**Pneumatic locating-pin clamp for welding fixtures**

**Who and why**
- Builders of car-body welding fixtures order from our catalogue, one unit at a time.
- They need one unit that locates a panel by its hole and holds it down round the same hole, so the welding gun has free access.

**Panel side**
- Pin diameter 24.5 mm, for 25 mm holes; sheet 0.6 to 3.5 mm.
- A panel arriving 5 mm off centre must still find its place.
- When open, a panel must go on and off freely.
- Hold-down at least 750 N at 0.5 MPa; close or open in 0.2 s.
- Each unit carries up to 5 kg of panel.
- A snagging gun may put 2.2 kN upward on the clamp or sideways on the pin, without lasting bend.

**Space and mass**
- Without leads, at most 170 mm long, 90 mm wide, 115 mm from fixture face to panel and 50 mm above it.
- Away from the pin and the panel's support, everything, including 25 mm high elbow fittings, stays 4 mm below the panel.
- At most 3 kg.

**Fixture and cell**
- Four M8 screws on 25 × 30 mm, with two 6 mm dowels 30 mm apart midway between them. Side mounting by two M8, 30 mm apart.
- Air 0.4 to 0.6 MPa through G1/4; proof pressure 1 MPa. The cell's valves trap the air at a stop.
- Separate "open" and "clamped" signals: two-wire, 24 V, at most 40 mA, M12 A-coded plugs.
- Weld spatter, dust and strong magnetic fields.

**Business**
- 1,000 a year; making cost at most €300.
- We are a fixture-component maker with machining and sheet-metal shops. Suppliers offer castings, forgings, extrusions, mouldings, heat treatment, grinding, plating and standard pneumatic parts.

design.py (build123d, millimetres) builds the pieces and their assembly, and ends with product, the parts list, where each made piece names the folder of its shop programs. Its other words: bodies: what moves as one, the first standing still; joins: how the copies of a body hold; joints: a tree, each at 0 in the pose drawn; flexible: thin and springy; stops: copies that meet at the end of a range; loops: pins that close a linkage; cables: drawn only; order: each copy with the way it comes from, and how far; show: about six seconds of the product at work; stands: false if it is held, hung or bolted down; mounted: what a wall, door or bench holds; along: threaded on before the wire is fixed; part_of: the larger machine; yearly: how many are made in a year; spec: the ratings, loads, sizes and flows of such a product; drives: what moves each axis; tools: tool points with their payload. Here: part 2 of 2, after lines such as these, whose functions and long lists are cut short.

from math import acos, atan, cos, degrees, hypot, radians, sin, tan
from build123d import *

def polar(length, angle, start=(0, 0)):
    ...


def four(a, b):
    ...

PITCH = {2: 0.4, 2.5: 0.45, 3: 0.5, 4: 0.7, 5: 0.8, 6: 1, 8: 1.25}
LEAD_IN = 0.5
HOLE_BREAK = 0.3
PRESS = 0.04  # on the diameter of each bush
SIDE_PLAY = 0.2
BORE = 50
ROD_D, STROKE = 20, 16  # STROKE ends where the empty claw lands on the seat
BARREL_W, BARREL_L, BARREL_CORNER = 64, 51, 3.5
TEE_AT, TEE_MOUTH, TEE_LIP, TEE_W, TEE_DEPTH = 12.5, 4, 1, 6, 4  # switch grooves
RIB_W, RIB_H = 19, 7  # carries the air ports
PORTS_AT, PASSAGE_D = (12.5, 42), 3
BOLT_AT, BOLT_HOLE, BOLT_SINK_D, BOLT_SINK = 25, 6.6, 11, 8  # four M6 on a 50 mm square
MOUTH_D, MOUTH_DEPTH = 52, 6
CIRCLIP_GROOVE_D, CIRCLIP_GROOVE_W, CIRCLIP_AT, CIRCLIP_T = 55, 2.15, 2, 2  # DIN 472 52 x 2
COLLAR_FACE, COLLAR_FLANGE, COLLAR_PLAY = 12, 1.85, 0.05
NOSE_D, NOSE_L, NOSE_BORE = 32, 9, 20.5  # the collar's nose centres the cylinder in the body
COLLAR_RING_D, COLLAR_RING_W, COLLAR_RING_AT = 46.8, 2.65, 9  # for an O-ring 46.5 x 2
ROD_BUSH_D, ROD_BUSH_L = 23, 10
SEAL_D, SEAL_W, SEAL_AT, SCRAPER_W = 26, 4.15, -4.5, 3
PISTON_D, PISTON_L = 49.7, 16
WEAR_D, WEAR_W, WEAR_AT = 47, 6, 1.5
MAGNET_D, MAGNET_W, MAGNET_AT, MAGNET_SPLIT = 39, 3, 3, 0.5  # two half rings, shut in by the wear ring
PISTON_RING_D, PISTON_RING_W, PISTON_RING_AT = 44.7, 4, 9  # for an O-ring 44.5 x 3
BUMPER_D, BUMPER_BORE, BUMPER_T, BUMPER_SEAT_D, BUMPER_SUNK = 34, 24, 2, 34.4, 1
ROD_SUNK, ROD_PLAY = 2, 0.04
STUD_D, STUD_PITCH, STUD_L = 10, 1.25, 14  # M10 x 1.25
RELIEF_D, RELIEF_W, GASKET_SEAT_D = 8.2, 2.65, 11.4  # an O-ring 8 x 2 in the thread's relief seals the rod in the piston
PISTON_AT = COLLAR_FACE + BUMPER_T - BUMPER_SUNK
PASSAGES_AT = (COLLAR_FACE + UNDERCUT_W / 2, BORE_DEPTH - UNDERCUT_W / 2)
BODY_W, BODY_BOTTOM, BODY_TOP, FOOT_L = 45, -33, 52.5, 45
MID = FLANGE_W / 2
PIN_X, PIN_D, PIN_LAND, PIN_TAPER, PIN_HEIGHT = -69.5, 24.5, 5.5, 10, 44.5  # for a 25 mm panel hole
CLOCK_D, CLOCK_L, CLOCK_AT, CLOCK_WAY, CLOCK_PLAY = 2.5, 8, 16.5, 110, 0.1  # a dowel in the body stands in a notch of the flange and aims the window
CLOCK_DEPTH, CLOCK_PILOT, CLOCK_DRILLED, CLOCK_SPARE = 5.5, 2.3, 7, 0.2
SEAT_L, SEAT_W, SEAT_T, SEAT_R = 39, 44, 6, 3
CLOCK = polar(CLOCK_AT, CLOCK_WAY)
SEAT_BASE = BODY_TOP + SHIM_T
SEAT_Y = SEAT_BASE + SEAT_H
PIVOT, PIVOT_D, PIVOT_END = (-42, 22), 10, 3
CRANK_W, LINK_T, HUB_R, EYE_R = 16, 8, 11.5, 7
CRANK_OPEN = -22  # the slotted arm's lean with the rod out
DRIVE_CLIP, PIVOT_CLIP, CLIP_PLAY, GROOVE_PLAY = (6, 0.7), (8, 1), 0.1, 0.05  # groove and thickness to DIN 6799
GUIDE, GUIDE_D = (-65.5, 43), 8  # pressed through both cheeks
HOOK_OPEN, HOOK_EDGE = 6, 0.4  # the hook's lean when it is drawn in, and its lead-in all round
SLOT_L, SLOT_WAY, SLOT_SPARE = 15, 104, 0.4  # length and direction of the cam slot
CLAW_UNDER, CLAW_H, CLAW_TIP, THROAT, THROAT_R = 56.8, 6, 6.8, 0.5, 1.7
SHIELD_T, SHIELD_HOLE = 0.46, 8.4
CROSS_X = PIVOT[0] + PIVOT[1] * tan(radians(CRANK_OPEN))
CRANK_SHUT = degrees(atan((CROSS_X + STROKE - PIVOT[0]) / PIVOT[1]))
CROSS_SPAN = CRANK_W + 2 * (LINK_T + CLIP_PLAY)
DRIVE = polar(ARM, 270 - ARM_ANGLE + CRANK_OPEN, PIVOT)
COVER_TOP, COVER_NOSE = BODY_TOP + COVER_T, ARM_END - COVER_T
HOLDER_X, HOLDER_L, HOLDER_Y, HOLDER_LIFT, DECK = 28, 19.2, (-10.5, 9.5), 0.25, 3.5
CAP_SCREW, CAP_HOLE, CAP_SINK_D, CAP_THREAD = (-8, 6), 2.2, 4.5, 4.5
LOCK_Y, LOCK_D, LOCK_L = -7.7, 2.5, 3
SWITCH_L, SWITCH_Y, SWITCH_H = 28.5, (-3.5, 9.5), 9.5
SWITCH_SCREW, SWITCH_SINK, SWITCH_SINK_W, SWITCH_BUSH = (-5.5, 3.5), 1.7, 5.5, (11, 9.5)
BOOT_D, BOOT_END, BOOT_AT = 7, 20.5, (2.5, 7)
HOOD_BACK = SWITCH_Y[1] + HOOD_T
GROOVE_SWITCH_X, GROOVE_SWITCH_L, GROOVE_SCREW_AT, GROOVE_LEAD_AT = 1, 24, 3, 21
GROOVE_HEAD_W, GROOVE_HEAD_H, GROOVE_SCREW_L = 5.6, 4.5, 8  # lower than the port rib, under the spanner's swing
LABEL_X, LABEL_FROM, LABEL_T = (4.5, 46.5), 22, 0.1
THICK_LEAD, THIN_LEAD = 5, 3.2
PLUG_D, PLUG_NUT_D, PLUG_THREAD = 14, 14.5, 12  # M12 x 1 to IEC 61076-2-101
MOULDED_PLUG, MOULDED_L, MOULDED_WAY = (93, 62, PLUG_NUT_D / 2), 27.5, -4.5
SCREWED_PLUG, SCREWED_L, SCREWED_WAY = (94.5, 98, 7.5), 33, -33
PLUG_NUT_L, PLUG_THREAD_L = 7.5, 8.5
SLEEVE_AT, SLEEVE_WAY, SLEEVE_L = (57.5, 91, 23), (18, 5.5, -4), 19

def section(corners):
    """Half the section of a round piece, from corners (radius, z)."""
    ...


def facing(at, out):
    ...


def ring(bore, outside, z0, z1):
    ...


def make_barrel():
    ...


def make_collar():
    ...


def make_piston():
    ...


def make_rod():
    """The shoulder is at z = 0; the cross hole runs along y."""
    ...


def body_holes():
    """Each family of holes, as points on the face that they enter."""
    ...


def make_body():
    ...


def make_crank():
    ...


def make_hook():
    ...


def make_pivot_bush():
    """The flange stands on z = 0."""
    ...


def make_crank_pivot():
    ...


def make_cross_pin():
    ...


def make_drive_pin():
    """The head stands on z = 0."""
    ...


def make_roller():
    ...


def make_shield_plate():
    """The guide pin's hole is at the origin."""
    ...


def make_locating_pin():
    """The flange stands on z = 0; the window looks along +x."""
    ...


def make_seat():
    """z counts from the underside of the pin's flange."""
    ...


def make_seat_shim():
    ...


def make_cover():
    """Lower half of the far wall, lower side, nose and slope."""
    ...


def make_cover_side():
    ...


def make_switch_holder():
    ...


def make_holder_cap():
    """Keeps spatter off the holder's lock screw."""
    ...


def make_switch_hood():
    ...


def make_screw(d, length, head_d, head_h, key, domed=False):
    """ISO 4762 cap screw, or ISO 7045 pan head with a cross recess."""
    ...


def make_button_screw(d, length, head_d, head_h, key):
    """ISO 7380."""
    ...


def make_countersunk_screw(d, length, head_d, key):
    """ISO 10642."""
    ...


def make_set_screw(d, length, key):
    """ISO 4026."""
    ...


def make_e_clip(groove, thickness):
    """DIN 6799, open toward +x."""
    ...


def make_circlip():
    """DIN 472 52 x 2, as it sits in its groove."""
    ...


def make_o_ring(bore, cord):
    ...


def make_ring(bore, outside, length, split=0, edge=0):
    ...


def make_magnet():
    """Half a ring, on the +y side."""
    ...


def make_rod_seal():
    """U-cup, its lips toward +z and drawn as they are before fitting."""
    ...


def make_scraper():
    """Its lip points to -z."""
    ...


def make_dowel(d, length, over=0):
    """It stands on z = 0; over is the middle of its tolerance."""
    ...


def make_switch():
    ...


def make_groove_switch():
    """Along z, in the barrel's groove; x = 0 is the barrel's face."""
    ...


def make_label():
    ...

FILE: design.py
def make_moulded_plug():
    """The lead enters at z = 0."""
    r = PLUG_D / 2
    with BuildPart() as plug:
        revolve(section([(0, 0), (3.8, 0), (5.4, 12), (r - 0.4, 13.5, 1), (r, 18), (r, MOULDED_L, 1), (0, MOULDED_L)]), Axis.Z)
        for z in (2, 4.5, 7, 9.5):
            revolve(ring(6 + z / 4, PLUG_D, z, z + 1), Axis.Z, mode=Mode.SUBTRACT)
        for z in (19, 21, 23):
            revolve(ring(PLUG_D - 0.6, PLUG_NUT_D, z, z + 0.8), Axis.Z, mode=Mode.SUBTRACT)
    return plug.part


def make_screwed_plug():
    """Field-wired: a ribbed gland nut, then the sleeve. The lead enters at z = 0."""
    r = SCREWED_PLUG[2]
    with BuildPart() as plug:
        revolve(section([(0, 0), (4.5, 0), (r - 0.3, 4), (r, 9), (r, 16), (r - 1.5, 16), (r - 1.5, 17.5), (r - 0.2, 17.5), (r - 0.4, SCREWED_L, 0.8), (0, SCREWED_L)]), Axis.Z)
        with BuildSketch():
            with PolarLocations(r, 16):
                Rectangle(1.8, 1)
        extrude(amount=10, mode=Mode.SUBTRACT)
    return plug.part


def make_plug_nut():
    """Knurled coupling nut with its M12 x 1 thread and four contact pins."""
    r, thread, end = PLUG_NUT_D / 2, PLUG_THREAD / 2, PLUG_NUT_L + PLUG_THREAD_L
    with BuildPart() as nut:
        revolve(section([(0, 0), (r - LEAD_IN, 0), (r, LEAD_IN), (r, PLUG_NUT_L - LEAD_IN), (r - LEAD_IN, PLUG_NUT_L), (thread, PLUG_NUT_L), (thread, end - LEAD_IN),
                         (thread - LEAD_IN, end), (4.2, end), (4.2, PLUG_NUT_L), (0, PLUG_NUT_L)]), Axis.Z)
        with BuildSketch():
            with PolarLocations(r, 24, start_angle=7.5):
                Rectangle(0.45, 0.45, rotation=45)
        extrude(amount=PLUG_NUT_L, mode=Mode.SUBTRACT)
        with BuildSketch(Plane.XY.offset(PLUG_NUT_L)):
            with PolarLocations(2.5, 4, start_angle=45):
                Circle(0.5)
            with Locations((4.1, 0)):  # key
                Rectangle(1.4, 1.4)
        extrude(amount=PLUG_THREAD_L - 2)
    return nut.part


def make_dust_cap():
    r = PLUG_THREAD / 2
    with BuildPart() as cap:
        revolve(section([(r - 0.02, 0), (r + 1, 0), (r + 0.6, 15.5, 4.5), (0, 15.5), (0, 14.5), (r - 0.4, 14.5, 3.5), (r - 0.02, PLUG_THREAD_L)]), Axis.Z)
    return cap.part


def make_marker_sleeve():
    with BuildPart() as sleeve:
        revolve(section([(3, 0), (3.6, 0), (3.3, SLEEVE_L - 5), (2.6, SLEEVE_L), (THIN_LEAD / 2 + 0.1, SLEEVE_L), (2.7, SLEEVE_L - 5)]), Axis.Z)
    return sleeve.part


# ---------------------------------------------------------------- places
MIDDLE = Pos(0, 0, MID)
ON_BARREL = Pos(HOLDER_X, 0, MID + BARREL_W / 2)
GROOVE_Z = MID - TEE_AT
FAR_FACE = BARREL_W / 2


def on_axis(x, y=0, z=MID):
    """A round piece of the cylinder, its own z along +x."""
    return Location(Plane(origin=(x, y, z), x_dir=(0, 1, 0), z_dir=(1, 0, 0)))


def on_pin(y):
    return Location(Plane(origin=(PIN_X, y, MID), x_dir=(1, 0, 0), z_dir=(0, 1, 0)))


def along(at, way, length=0):
    return facing((*polar(length, way, at), at[2]), (*polar(1, way), 0))


def sleeve_point(length):
    return list(Vector(SLEEVE_AT) + Vector(SLEEVE_WAY).normalized() * length)


if __name__ == "__main__":
    roller, magnet, drive_clip, pivot_clip = make_roller(), make_magnet(), make_e_clip(*DRIVE_CLIP), make_e_clip(*PIVOT_CLIP)
    bush, shield, plug_nut = make_pivot_bush(), make_shield_plate(), make_plug_nut()
    bumper = make_ring(BUMPER_BORE, BUMPER_D, BUMPER_T)
    bolt, seat_screw, cover_screw = make_screw(6, 55, 10, 6, 5), make_button_screw(5, 16, 9.5, 2.75, 3), make_screw(4, 8, 7, 4, 3)
    nose_screw, hood_screw, cap_screw = make_button_screw(4, 8, 7.6, 2.2, 2.5), make_screw(2, 5, 4, 1.6, 2.2, domed=True), make_countersunk_screw(2, 5, CAP_SINK_D, 1.3)
    holes = body_holes()
    clips = [((CROSS_X, 0), CROSS_SPAN, 1), ((CROSS_X, 0), CROSS_SPAN, -1), (DRIVE, CRANK_W, -1)]
    assembly = Compound(children=[
        MIDDLE * make_body(),  # Body-1
        on_axis(0) * make_barrel(),  # Barrel-1
        on_axis(0) * make_collar(),  # Collar-1
        on_axis(COLLAR_FACE - ROD_BUSH_L) * make_ring(ROD_D, ROD_BUSH_D + PRESS, ROD_BUSH_L, edge=HOLE_BREAK),  # Rod bush-1
        on_axis(SEAL_AT) * make_rod_seal(),  # Rod seal-1
        on_axis(-NOSE_L) * make_scraper(),  # Scraper-1
        on_axis(COLLAR_RING_AT) * make_o_ring(46.5, 2),  # Collar O-ring-1
        on_axis(MOUTH_DEPTH - COLLAR_FLANGE - CIRCLIP_T) * make_circlip(),  # Circlip-1
        on_axis(PISTON_AT) * make_piston(),  # Piston-1
        on_axis(PISTON_AT + PISTON_RING_AT + PISTON_RING_W / 2) * make_o_ring(44.5, 3),  # Piston seal-1
        on_axis(PISTON_AT + WEAR_AT + 0.1) * make_ring(WEAR_D, BORE - 0.06, WEAR_W - 0.2, split=1.5),  # Wear ring-1
        *[on_axis(PISTON_AT + MAGNET_AT + 0.05) * Rot(0, 0, angle) * magnet for angle in (0, 180)],  # Magnet
        *[on_axis(x) * bumper for x in (COLLAR_FACE, PISTON_AT + PISTON_L - BUMPER_SUNK)],  # Bumper
        on_axis(PISTON_AT + ROD_SUNK) * make_rod(),  # Forked rod-1
        on_axis(PISTON_AT + ROD_SUNK + RELIEF_W / 2) * make_o_ring(8, 2),  # Piston gasket-1
        *[on_axis(BARREL_L - BOLT_SINK, y, MID + z) * bolt for y, z in four(BOLT_AT, BOLT_AT)],  # Cylinder bolt
        *[Pos(CROSS_X, 0, MID + side * (CROSS_SPAN - LINK_T) / 2) * roller for side in (0, 1, -1)],  # Roller
        Pos(CROSS_X, 0, MID) * make_cross_pin(),  # Cross pin-1
        Pos(*PIVOT, MID) * Rot(0, 0, CRANK_OPEN) * make_crank(),  # Crank-1
        *[facing((*PIVOT, MID + side * CRANK_W / 2), (0, 0, side)) * bush for side in (1, -1)],  # Pivot bush
        Pos(*PIVOT, MID) * make_crank_pivot(),  # Crank pivot-1
        *[facing((*PIVOT, MID + side * (BODY_W / 2 + CLIP_PLAY)), (0, 0, side)) * pivot_clip for side in (1, -1)],  # Pivot clip
        Pos(*DRIVE, MID + CRANK_W / 2) * make_drive_pin(),  # Drive pin-1
        *[facing((*at, MID + side * (span / 2 + CLIP_PLAY)), (0, 0, side)) * drive_clip for at, span, side in clips],  # Drive clip
        Pos(*DRIVE, MID) * Rot(0, 0, HOOK_OPEN) * make_hook(),  # Hook-1
        Pos(*GUIDE, MID - BODY_W / 2) * make_dowel(GUIDE_D, BODY_W, over=0.01),  # Guide pin-1
        *[Pos(*GUIDE, MID + z) * shield for z in ((LINK_T + SIDE_PLAY) / 2, -(LINK_T + SIDE_PLAY) / 2 - SHIELD_T)],  # Shield plate
        on_pin(BODY_TOP - CLOCK_DEPTH) * Pos(*CLOCK) * make_dowel(CLOCK_D, CLOCK_L),  # Clocking dowel-1
        on_pin(BODY_TOP) * make_seat_shim(),  # Seat shim-1
        on_pin(SEAT_BASE) * make_locating_pin(),  # Locating pin-1
        on_pin(SEAT_BASE) * make_seat(),  # Seat-1
        *[facing((x, SEAT_BASE + SEAT_T, MID + z), (0, 1, 0)) * seat_screw for x, _, z in holes["seat"]],  # Seat screw
        MIDDLE * make_cover(),  # Cover-1
        MIDDLE * make_cover_side(),  # Cover side-1
        *[facing((x, COVER_TOP, MID + z), (0, 1, 0)) * cover_screw for x, _, z in holes["cover"]],  # Cover screw
        *[facing((COVER_NOSE, y, MID + z), (-1, 0, 0)) * nose_screw for _, y, z in holes["nose"]],  # Nose screw
        ON_BARREL * make_switch_holder(),  # Switch holder-1
        ON_BARREL * Pos(0, LOCK_Y, LOCK_L) * make_set_screw(LOCK_D, LOCK_L, 1.3),  # Holder lock screw-1
        ON_BARREL * make_switch(),  # Clamped switch-1
        ON_BARREL * Pos(*SWITCH_SCREW, DECK + SWITCH_H - SWITCH_SINK) * make_screw(2, 12, 4, 1.6, 2.2, domed=True),  # Switch screw-1
        ON_BARREL * make_switch_hood(),  # Switch hood-1
        *[ON_BARREL * facing((side * SWITCH_BUSH[0], HOOD_BACK, SWITCH_BUSH[1]), (0, 1, 0)) * hood_screw for side in (1, -1)],  # Hood screw
        ON_BARREL * make_holder_cap(),  # Holder cap-1
        *[ON_BARREL * facing((side * HOLDER_L / 2, *CAP_SCREW), (side, 0, 0)) * cap_screw for side in (1, -1)],  # Cap screw
        on_axis(GROOVE_SWITCH_X, FAR_FACE, GROOVE_Z) * make_groove_switch(),  # Open switch-1
        facing((GROOVE_SWITCH_X + GROOVE_SCREW_AT, FAR_FACE - TEE_DEPTH + GROOVE_SCREW_L, GROOVE_Z), (0, 1, 0)) * make_set_screw(2.5, GROOVE_SCREW_L, 1.3),  # Switch lock screw-1
        on_axis(LABEL_X[0]) * make_label(),  # Label-1
        along(MOULDED_PLUG, MOULDED_WAY) * make_moulded_plug(),  # Moulded plug-1
        along(MOULDED_PLUG, MOULDED_WAY, MOULDED_L) * plug_nut,  # Moulded plug nut-1
        along(MOULDED_PLUG, MOULDED_WAY, MOULDED_L + PLUG_NUT_L) * make_dust_cap(),  # Dust cap-1
        along(SCREWED_PLUG, SCREWED_WAY) * make_screwed_plug(),  # Screwed plug-1
        along(SCREWED_PLUG, SCREWED_WAY, SCREWED_L) * plug_nut,  # Screwed plug nut-1
        facing(SLEEVE_AT, SLEEVE_WAY) * make_marker_sleeve(),  # Marker sleeve-1
    ])


def made(folder, material, finish, **more):
    return {"folder": folder, "material": material, "finish": finish, **more}


def copies(name, count):
    return [f"{name}-{k + 1}" for k in range(count)]


def put(names, way, travel, **more):
    return {"put": [names] if isinstance(names, str) else names, "from": way, "travel": travel, **more}


def female(d, start, end):
    return {"male": False, "d": d, "pitch": PITCH[d], "from": start, "to": end}


CASE_STEEL = "case-hardening steel 16MnCr5"
MOULDED_M12 = "moulded M12 plug, A-coded, 4 pins, 24 V 4 A"
SCREWED_M12 = "field-wired M12 plug, A-coded, 4 pins, 24 V 4 A"
PLUS_X, MINUS_X, PLUS_Y, UP, DOWN = [1, 0, 0], [-1, 0, 0], [0, 1, 0], [0, 0, 1], [0, 0, -1]
CLAW = [*polar(hypot(CLAW_TIP - 2, CLAW_UNDER), HOOK_OPEN + degrees(atan(CLAW_UNDER / (CLAW_TIP - 2))), DRIVE), MID]

product = {
    "name": "Right-angle pneumatic locating-pin clamp",
    "yearly": 1000,
    "pieces": {
        "Body": made("body", "steel C45", "blackened steel"),
        "Barrel": made("barrel", "aluminium 6063-T6", "aluminium"),
        "Collar": made("collar", "aluminium 6061-T6", "aluminium"),
        "Piston": made("piston", "aluminium 6061-T6", "aluminium",
                       threads=[{"male": False, "d": STUD_D, "pitch": STUD_PITCH, "from": [0, 0, ROD_SUNK + RELIEF_W], "to": [0, 0, PISTON_L - BUMPER_SUNK]}]),
        "Forked rod": made("forked_rod", "steel C45", "chrome",
                           threads=[{"male": True, "d": STUD_D, "pitch": STUD_PITCH, "from": [0, 0, RELIEF_W], "to": [0, 0, STUD_L]}]),
        "Roller": made("roller", "bearing steel 100Cr6", "steel"),
        "Crank": made("crank", CASE_STEEL, "blackened steel"),
        "Pivot bush": made("pivot_bush", "phosphor bronze", "bronze"),
        "Crank pivot": made("crank_pivot", CASE_STEEL, "steel"),
        "Cross pin": made("cross_pin", CASE_STEEL, "steel"),
        "Drive pin": made("drive_pin", CASE_STEEL, "steel"),
        "Hook": made("hook", CASE_STEEL, "steel"),
        "Shield plate": made("shield_plate", "spring steel", "blackened steel"),
        "Seat shim": made("seat_shim", "stainless spring steel 301", "stainless steel"),
        "Locating pin": made("locating_pin", CASE_STEEL, "chrome"),
        "Seat": made("seat", CASE_STEEL, "nickel"),
        "Cover": made("cover", "structural steel S355", "zinc steel"),
        "Cover side": made("cover_side", "structural steel S355", "zinc steel"),
        "Switch holder": made("switch_holder", "aluminium 6061-T6", "aluminium"),
        "Holder cap": made("holder_cap", "aluminium 6061-T6", "#1b1c1e anodised"),
        "Switch hood": made("switch_hood", "stainless steel 304", "stainless steel"),
        "Rod bush": {"bought": "wrapped bronze plain bush ISO 3547 20 x 23 x 10", "material": "phosphor bronze", "finish": "bronze"},
        "Rod seal": {"bought": "pneumatic U-cup rod seal NBR 20 x 26 x 4", "material": "rubber NBR", "finish": "black rubber"},
        "Scraper": {"bought": "metal-cased NBR rod scraper 20 x 26 x 3", "material": "rubber NBR", "finish": "black rubber"},  # its steel case takes the press
        "Collar O-ring": {"bought": "ORING 46.5x2", "material": "rubber NBR"},
        "Piston seal": {"bought": "ORING 44.5x3", "material": "rubber NBR"},
        "Piston gasket": {"bought": "ORING 8x2", "material": "rubber NBR"},
        "Circlip": {"bought": "internal circlip DIN 472 52 x 2", "material": "spring steel", "finish": "blackened steel", "flexible": True},
        "Wear ring": {"bought": "split acetal wear ring 50 x 47 x 5.8", "material": "acetal (POM)", "finish": "white plastic", "flexible": True},
        "Magnet": {"bought": "half-ring piston magnet 47 x 39 x 3, sintered NdFeB N35SH, axial, Br 1.2 T", "material": "NdFeB", "finish": "nickel", "grams": 5.7},
        "Bumper": {"bought": "urethane cylinder bumper 34 x 24 x 2", "material": "TPU", "finish": "#c9a24a rubber"},
        "Cylinder bolt": {"bought": "ISO4762 M6x55", "finish": "blackened steel"},
        "Pivot clip": {"bought": "DIN6799 8"},
        "Drive clip": {"bought": "DIN6799 6"},
        "Guide pin": {"bought": "hardened and ground dowel pin ISO 8734 8m6 x 45", "material": "bearing steel 100Cr6", "finish": "steel"},
        "Clocking dowel": {"bought": "ISO2338 2.5x8"},
        "Seat screw": {"bought": "ISO7380 M5x16", "finish": "blackened steel"},
        "Cover screw": {"bought": "ISO4762 M4x8"},
        "Nose screw": {"bought": "ISO7380 M4x8"},
        "Holder lock screw": {"bought": "ISO4026 M2.5x3"},
        "Switch lock screw": {"bought": "ISO4026 M2.5x8"},
        "Switch screw": {"bought": "ISO7045 M2x12"},
        "Hood screw": {"bought": "ISO7045 M2x5"},
        "Cap screw": {"bought": "ISO10642 M2x5", "finish": "zinc steel"},
        "Clamped switch": {"bought": "weld-field-proof magnetic cylinder sensor, two-wire, 24 V DC 40 mA, potted", "material": "PBT-GF30", "finish": "white plastic", "grams": 9,
                           "threads": [female(2, [side * SWITCH_BUSH[0], SWITCH_Y[1], SWITCH_BUSH[1]], [side * SWITCH_BUSH[0], SWITCH_Y[0] + 4, SWITCH_BUSH[1]]) for side in (1, -1)]},
        "Open switch": {"bought": "weld-field-proof T-groove magnetic cylinder sensor, stainless case, spatter-proof lead, two-wire, 24 V DC 40 mA, potted",
                        "material": "stainless steel 304", "finish": "stainless steel", "grams": 4,
                        "threads": [female(2.5, [GROOVE_HEAD_H, 0, GROOVE_SCREW_AT], [SIDE_PLAY - TEE_DEPTH, 0, GROOVE_SCREW_AT])]},
        "Label": {"bought": "self-adhesive polyester label 42 x 18", "material": "PET", "finish": "white plastic"},
        # The moulded plug comes on its switch's lead, and both coupling nuts turn on their plugs
        "Moulded plug": {"bought": MOULDED_M12, "material": "PVC", "finish": "#2e3134 plastic", "grams": 6},
        "Moulded plug nut": {"bought": MOULDED_M12, "material": "brass", "finish": "nickel", "grams": 8},
        "Dust cap": {"bought": "push-on dust cap for M12 plugs", "material": "LDPE", "finish": "#e6dc8c plastic"},
        "Screwed plug": {"bought": SCREWED_M12, "material": "PA6", "finish": "#2e3134 plastic", "grams": 7},
        "Screwed plug nut": {"bought": SCREWED_M12, "material": "brass", "finish": "nickel", "grams": 8},
        "Marker sleeve": {"bought": "cable marker sleeve 6 x 19", "material": "PVC", "finish": "black plastic"},
    },
    "bodies": {
        "frame": ["Body-1"],
        "piston": ["Piston-1", "Piston seal-1", "Wear ring-1", *copies("Magnet", 2), *copies("Bumper", 2), "Forked rod-1", "Piston gasket-1",
                   *copies("Roller", 3), "Cross pin-1", *copies("Drive clip", 2)],  # rollers, cross pin and drive pin are free to turn
        "crank": ["Crank-1", *copies("Pivot bush", 2), "Drive pin-1", "Drive clip-3"],
        "hook": ["Hook-1"],
    },
    "joins": [
        ["Rod bush-1", "Collar-1", "press"], ["Scraper-1", "Collar-1", "press"], ["Guide pin-1", "Body-1", "press"], ["Clocking dowel-1", "Body-1", "press"],
        *[[bush, "Crank-1", "press"] for bush in copies("Pivot bush", 2)],
        *[[copy, "Piston-1", "glue"] for copy in copies("Bumper", 2) + copies("Magnet", 2)],
        ["Label-1", "Barrel-1", "glue"], ["Dust cap-1", "Moulded plug nut-1", "press"],
    ],
    "joints": [
        {"name": "piston", "type": "slide", "on": "frame", "moves": "piston", "at": [PISTON_AT, 0, MID], "axis": PLUS_X, "range": [0, STROKE]},
        {"name": "crank", "type": "hinge", "on": "frame", "moves": "crank", "at": [*PIVOT, MID], "axis": UP, "range": [0, CRANK_SHUT - CRANK_OPEN]},
        {"name": "hook", "type": "hinge", "on": "crank", "moves": "hook", "at": [*DRIVE, MID], "axis": DOWN, "range": [0, 45.3]},
    ],
    "loops": [{"between": ["crank", "piston"], "type": "slot", "at": [CROSS_X, 0, MID], "axis": UP, "along": [*polar(1, 270 + CRANK_OPEN), 0]},
              {"between": ["hook", "frame"], "type": "slot", "at": [*GUIDE, MID], "axis": UP, "along": [*polar(1, SLOT_WAY + HOOK_OPEN), 0]}],
    # In use the panel, 0.6 to 3.5 thick, ends the closing stroke; run empty, the claw lands on the seat. The rear bumper meets the barrel only with the seat off.
    "stops": [{"joint": "piston", "at": 0, "between": ["Bumper-1", "Collar-1"]}, {"joint": "piston", "at": STROKE, "between": ["Hook-1", "Seat-1"]}],
    # At 0.5 MPa the piston pulls with 825 N to clamp (about 950 N at the claw), and pushes with 982 N to open.
    # Air holds it shut: the cell's detented valve and pilot check valve keep that air in at a stop.
    "drives": [{"joint": "piston", "by": ["Barrel-1", "Piston-1"], "rated": 825, "peak": 982, "speed": 150, "brake": False}],
    "tools": [{"on": "Hook-1", "at": CLAW, "payload_kg": 5}],  # one pin's share of a body panel, estimated
    # Air: 0.4 to 0.6 MPa from the cell's 5/2 valve; the front G1/4 port clamps, the rear one opens. Both take elbow fittings, up to 25 high,
    # with the throttles in the hoses. The clamp works inside the cell's guard, whose stop circuit acts on that valve.
    # 24 V DC, 40 mA at most for each switch, from the cell controller's inputs through pins 1 and 4 of its M12 plug:
    #   clamped switch: dark grey two-core lead and moulded plug; open switch: light grey two-core lead and field-wired plug.
    # Both switch at 3 mT; the magnet gives 4.8 mT at the middle of the clamped switch and 11 mT at the head of the open one. Each is slid to its switching point at set-up.
    "cables": [
        {"d": THICK_LEAD, "finish": "#6d7479 rubber", "through": [
            ["frame", [HOLDER_X + BOOT_END, BOOT_AT[0], MID + BARREL_W / 2 + BOOT_AT[1]], PLUS_X],
            ["frame", [74, 14, 67], [16, 11, -3]], ["frame", [108, 37, 65], [10, 2, 0]], ["frame", [134, 26.5, 68], [10, -11, 2]],
            ["frame", [139, 12.5, 70], [-1, -10, 1]], ["frame", [127, 2, 72], [-10, -4.5, 1]], ["frame", [107, -2.5, 74], [-10, -0.5, 1]],
            ["frame", [84, -1.5, 75.5], [-10, 1.5, 0]], ["frame", [58, 13, 71], [-8, 11, -7]],
            ["frame", [54.5, 45, 42], [1, 10, -10]], ["frame", [73, 61.5, 15], [10, 2, -6]],
            ["frame", list(MOULDED_PLUG), [*polar(1, MOULDED_WAY), 0]]]},
        {"d": THIN_LEAD, "finish": "#a9b0ab rubber", "through": [
            ["frame", [GROOVE_SWITCH_X + GROOVE_LEAD_AT, FAR_FACE + GROOVE_HEAD_H, GROOVE_Z], PLUS_Y],
            ["frame", [24.5, 65, 25], [5, 11, 2]], ["frame", [39, 76.5, 27], [10, 10.5, -2]],
            ["frame", sleeve_point(0), list(SLEEVE_WAY)], ["frame", sleeve_point(SLEEVE_L), list(SLEEVE_WAY)],
            ["frame", list(SCREWED_PLUG), [*polar(1, SCREWED_WAY), -0.3]]]},
    ],
    # The rod's stud and the screws of cylinder, seat and cover go in with thread locker; bore, pivots, rollers, tracks and cam slot are greased.
    # The collar goes on the rod from the stud's end, so that no seal passes the fork. Crank pivot and cross pin stop on their first clip.
    # The middle roller is laid in the crank's slot; at mid-stroke it lies at the slot's root, in line with the fork's holes, and the tracks give a way in for the cross pin.
    "order": [
        put("Body-1", UP, 80), put("Clocking dowel-1", PLUS_Y, 12),
        {"group": "cylinder", "steps": [
            put("Barrel-1", UP, 80),
            {"group": "cartridge", "steps": [
                put("Forked rod-1", UP, 40),
                {"group": "collar", "steps": [
                    put("Collar-1", UP, 60), put("Rod bush-1", PLUS_X, 15), put("Rod seal-1", MINUS_X, 12), put("Scraper-1", MINUS_X, 8), put("Collar O-ring-1", PLUS_X, 8)]},
                put("@collar", PLUS_X, 45), put("Piston gasket-1", PLUS_X, 16),
                {"group": "piston", "steps": [
                    put("Piston-1", UP, 60), put("Magnet-1", UP, 30), put("Magnet-2", DOWN, 30), put("Wear ring-1", MINUS_X, 12), put("Piston seal-1", PLUS_X, 10),
                    put("Bumper-1", MINUS_X, 6), put("Bumper-2", PLUS_X, 6)]},
                put("@piston", PLUS_X, 20)]},
            put("@cartridge", MINUS_X, 40), put("Circlip-1", MINUS_X, 70)]},
        put("@cylinder", PLUS_X, 70), put(copies("Cylinder bolt", 4), PLUS_X, 70),
        {"group": "crank", "steps": [put("Crank-1", UP, 30), put("Pivot bush-1", UP, 12), put("Pivot bush-2", DOWN, 12), put("Roller-1", UP, 15)]},
        put("@crank", MINUS_X, 70),
        {"group": "pivot", "steps": [put("Crank pivot-1", UP, 60), put("Pivot clip-1", MINUS_X, 20)]},
        put("@pivot", UP, 60), put("Pivot clip-2", MINUS_X, 20),
        {"group": "cross pin", "steps": [put("Cross pin-1", UP, 45), put("Drive clip-1", MINUS_X, 20), put("Roller-2", DOWN, 40)]},
        put("@cross pin", UP, 50), put("Roller-3", DOWN, 25), put("Drive clip-2", MINUS_X, 20),
        {"put": ["Hook-1"], "path": [[-3.2, 0, 0], [0, 40, 0]]}, put("Drive pin-1", UP, 45), put("Drive clip-3", MINUS_X, 35),
        put(copies("Shield plate", 2), PLUS_Y, 60), put("Guide pin-1", UP, 60),
        put("Seat shim-1", PLUS_Y, 45), put("Locating pin-1", PLUS_Y, 50), put("Seat-1", PLUS_Y, 70), put(copies("Seat screw", 4), PLUS_Y, 30),
        put("Cover-1", DOWN, 70), put("Cover side-1", UP, 40), put(copies("Cover screw", 4), PLUS_Y, 20), put(copies("Nose screw", 2), MINUS_X, 20),
        put("Label-1", [0, 1, 1], 10),
        put("Switch holder-1", PLUS_X, 40), put("Holder lock screw-1", UP, 15), put("Clamped switch-1", UP, 20), put("Switch screw-1", UP, 20),
        put("Switch hood-1", UP, 15), put(copies("Hood screw", 2), PLUS_Y, 12), put("Holder cap-1", UP, 15), put("Cap screw-1", PLUS_X, 8), put("Cap screw-2", MINUS_X, 8),
        put("Open switch-1", PLUS_X, 50), put("Switch lock screw-1", PLUS_Y, 12),
        # Sleeve and plugs are on the leads and come in with their switches
        put("Marker sleeve-1", UP, 20), put(["Moulded plug-1", "Moulded plug nut-1"], UP, 20), put("Dust cap-1", [*polar(1, MOULDED_WAY), 0], 15),
        put(["Screwed plug-1", "Screwed plug nut-1"], UP, 20),
    ],
    "stands": False,
    "mounted": ["Body-1"],
    "part_of": "car body welding fixture",
    "show": [{"move": {"piston": STROKE}, "seconds": 1.4}, {"move": {"piston": STROKE}, "seconds": 0.6}, {"move": {"piston": 0}, "seconds": 1.2},
             {"move": {"piston": STROKE}, "seconds": 1}, {"move": {"piston": STROKE}, "seconds": 0.6}, {"move": {"piston": 0}, "seconds": 1.2}],
    "spec": {
        "grams": 2400,
        "volts": 24,
        "mates": [["Barrel-1", "G1/4"], ["Body-1", "M8"]],
        "flows": [{"of": "air", "bar": 6, "in": [port, FAR_FACE + RIB_H - 1, MID], "out": [passage, BORE / 2 - 3, MID], "open": {"piston": at}, "bore": PASSAGE_D}
                  for port, passage, at in zip(PORTS_AT, PASSAGES_AT, (STROKE, 0))],
        "work": [{"drive": "piston", "by": "fluid", "out": "crank", "travel": 39, "newtons": 14000, "rated": 825}],
        # The 2200 N are a welding gun's snag, which hook and pin bear without yielding; they are no holding force.
        "loads": [{"in": "Barrel-1", "bar": 10}, {"on": "Hook-1", "newtons": 2200, "way": PLUS_Y, "at": CLAW},
                  {"on": "Locating pin-1", "newtons": 2200, "way": MINUS_X, "at": [PIN_X + PIN_D / 2, SEAT_Y + 2, MID]}],
    },
}
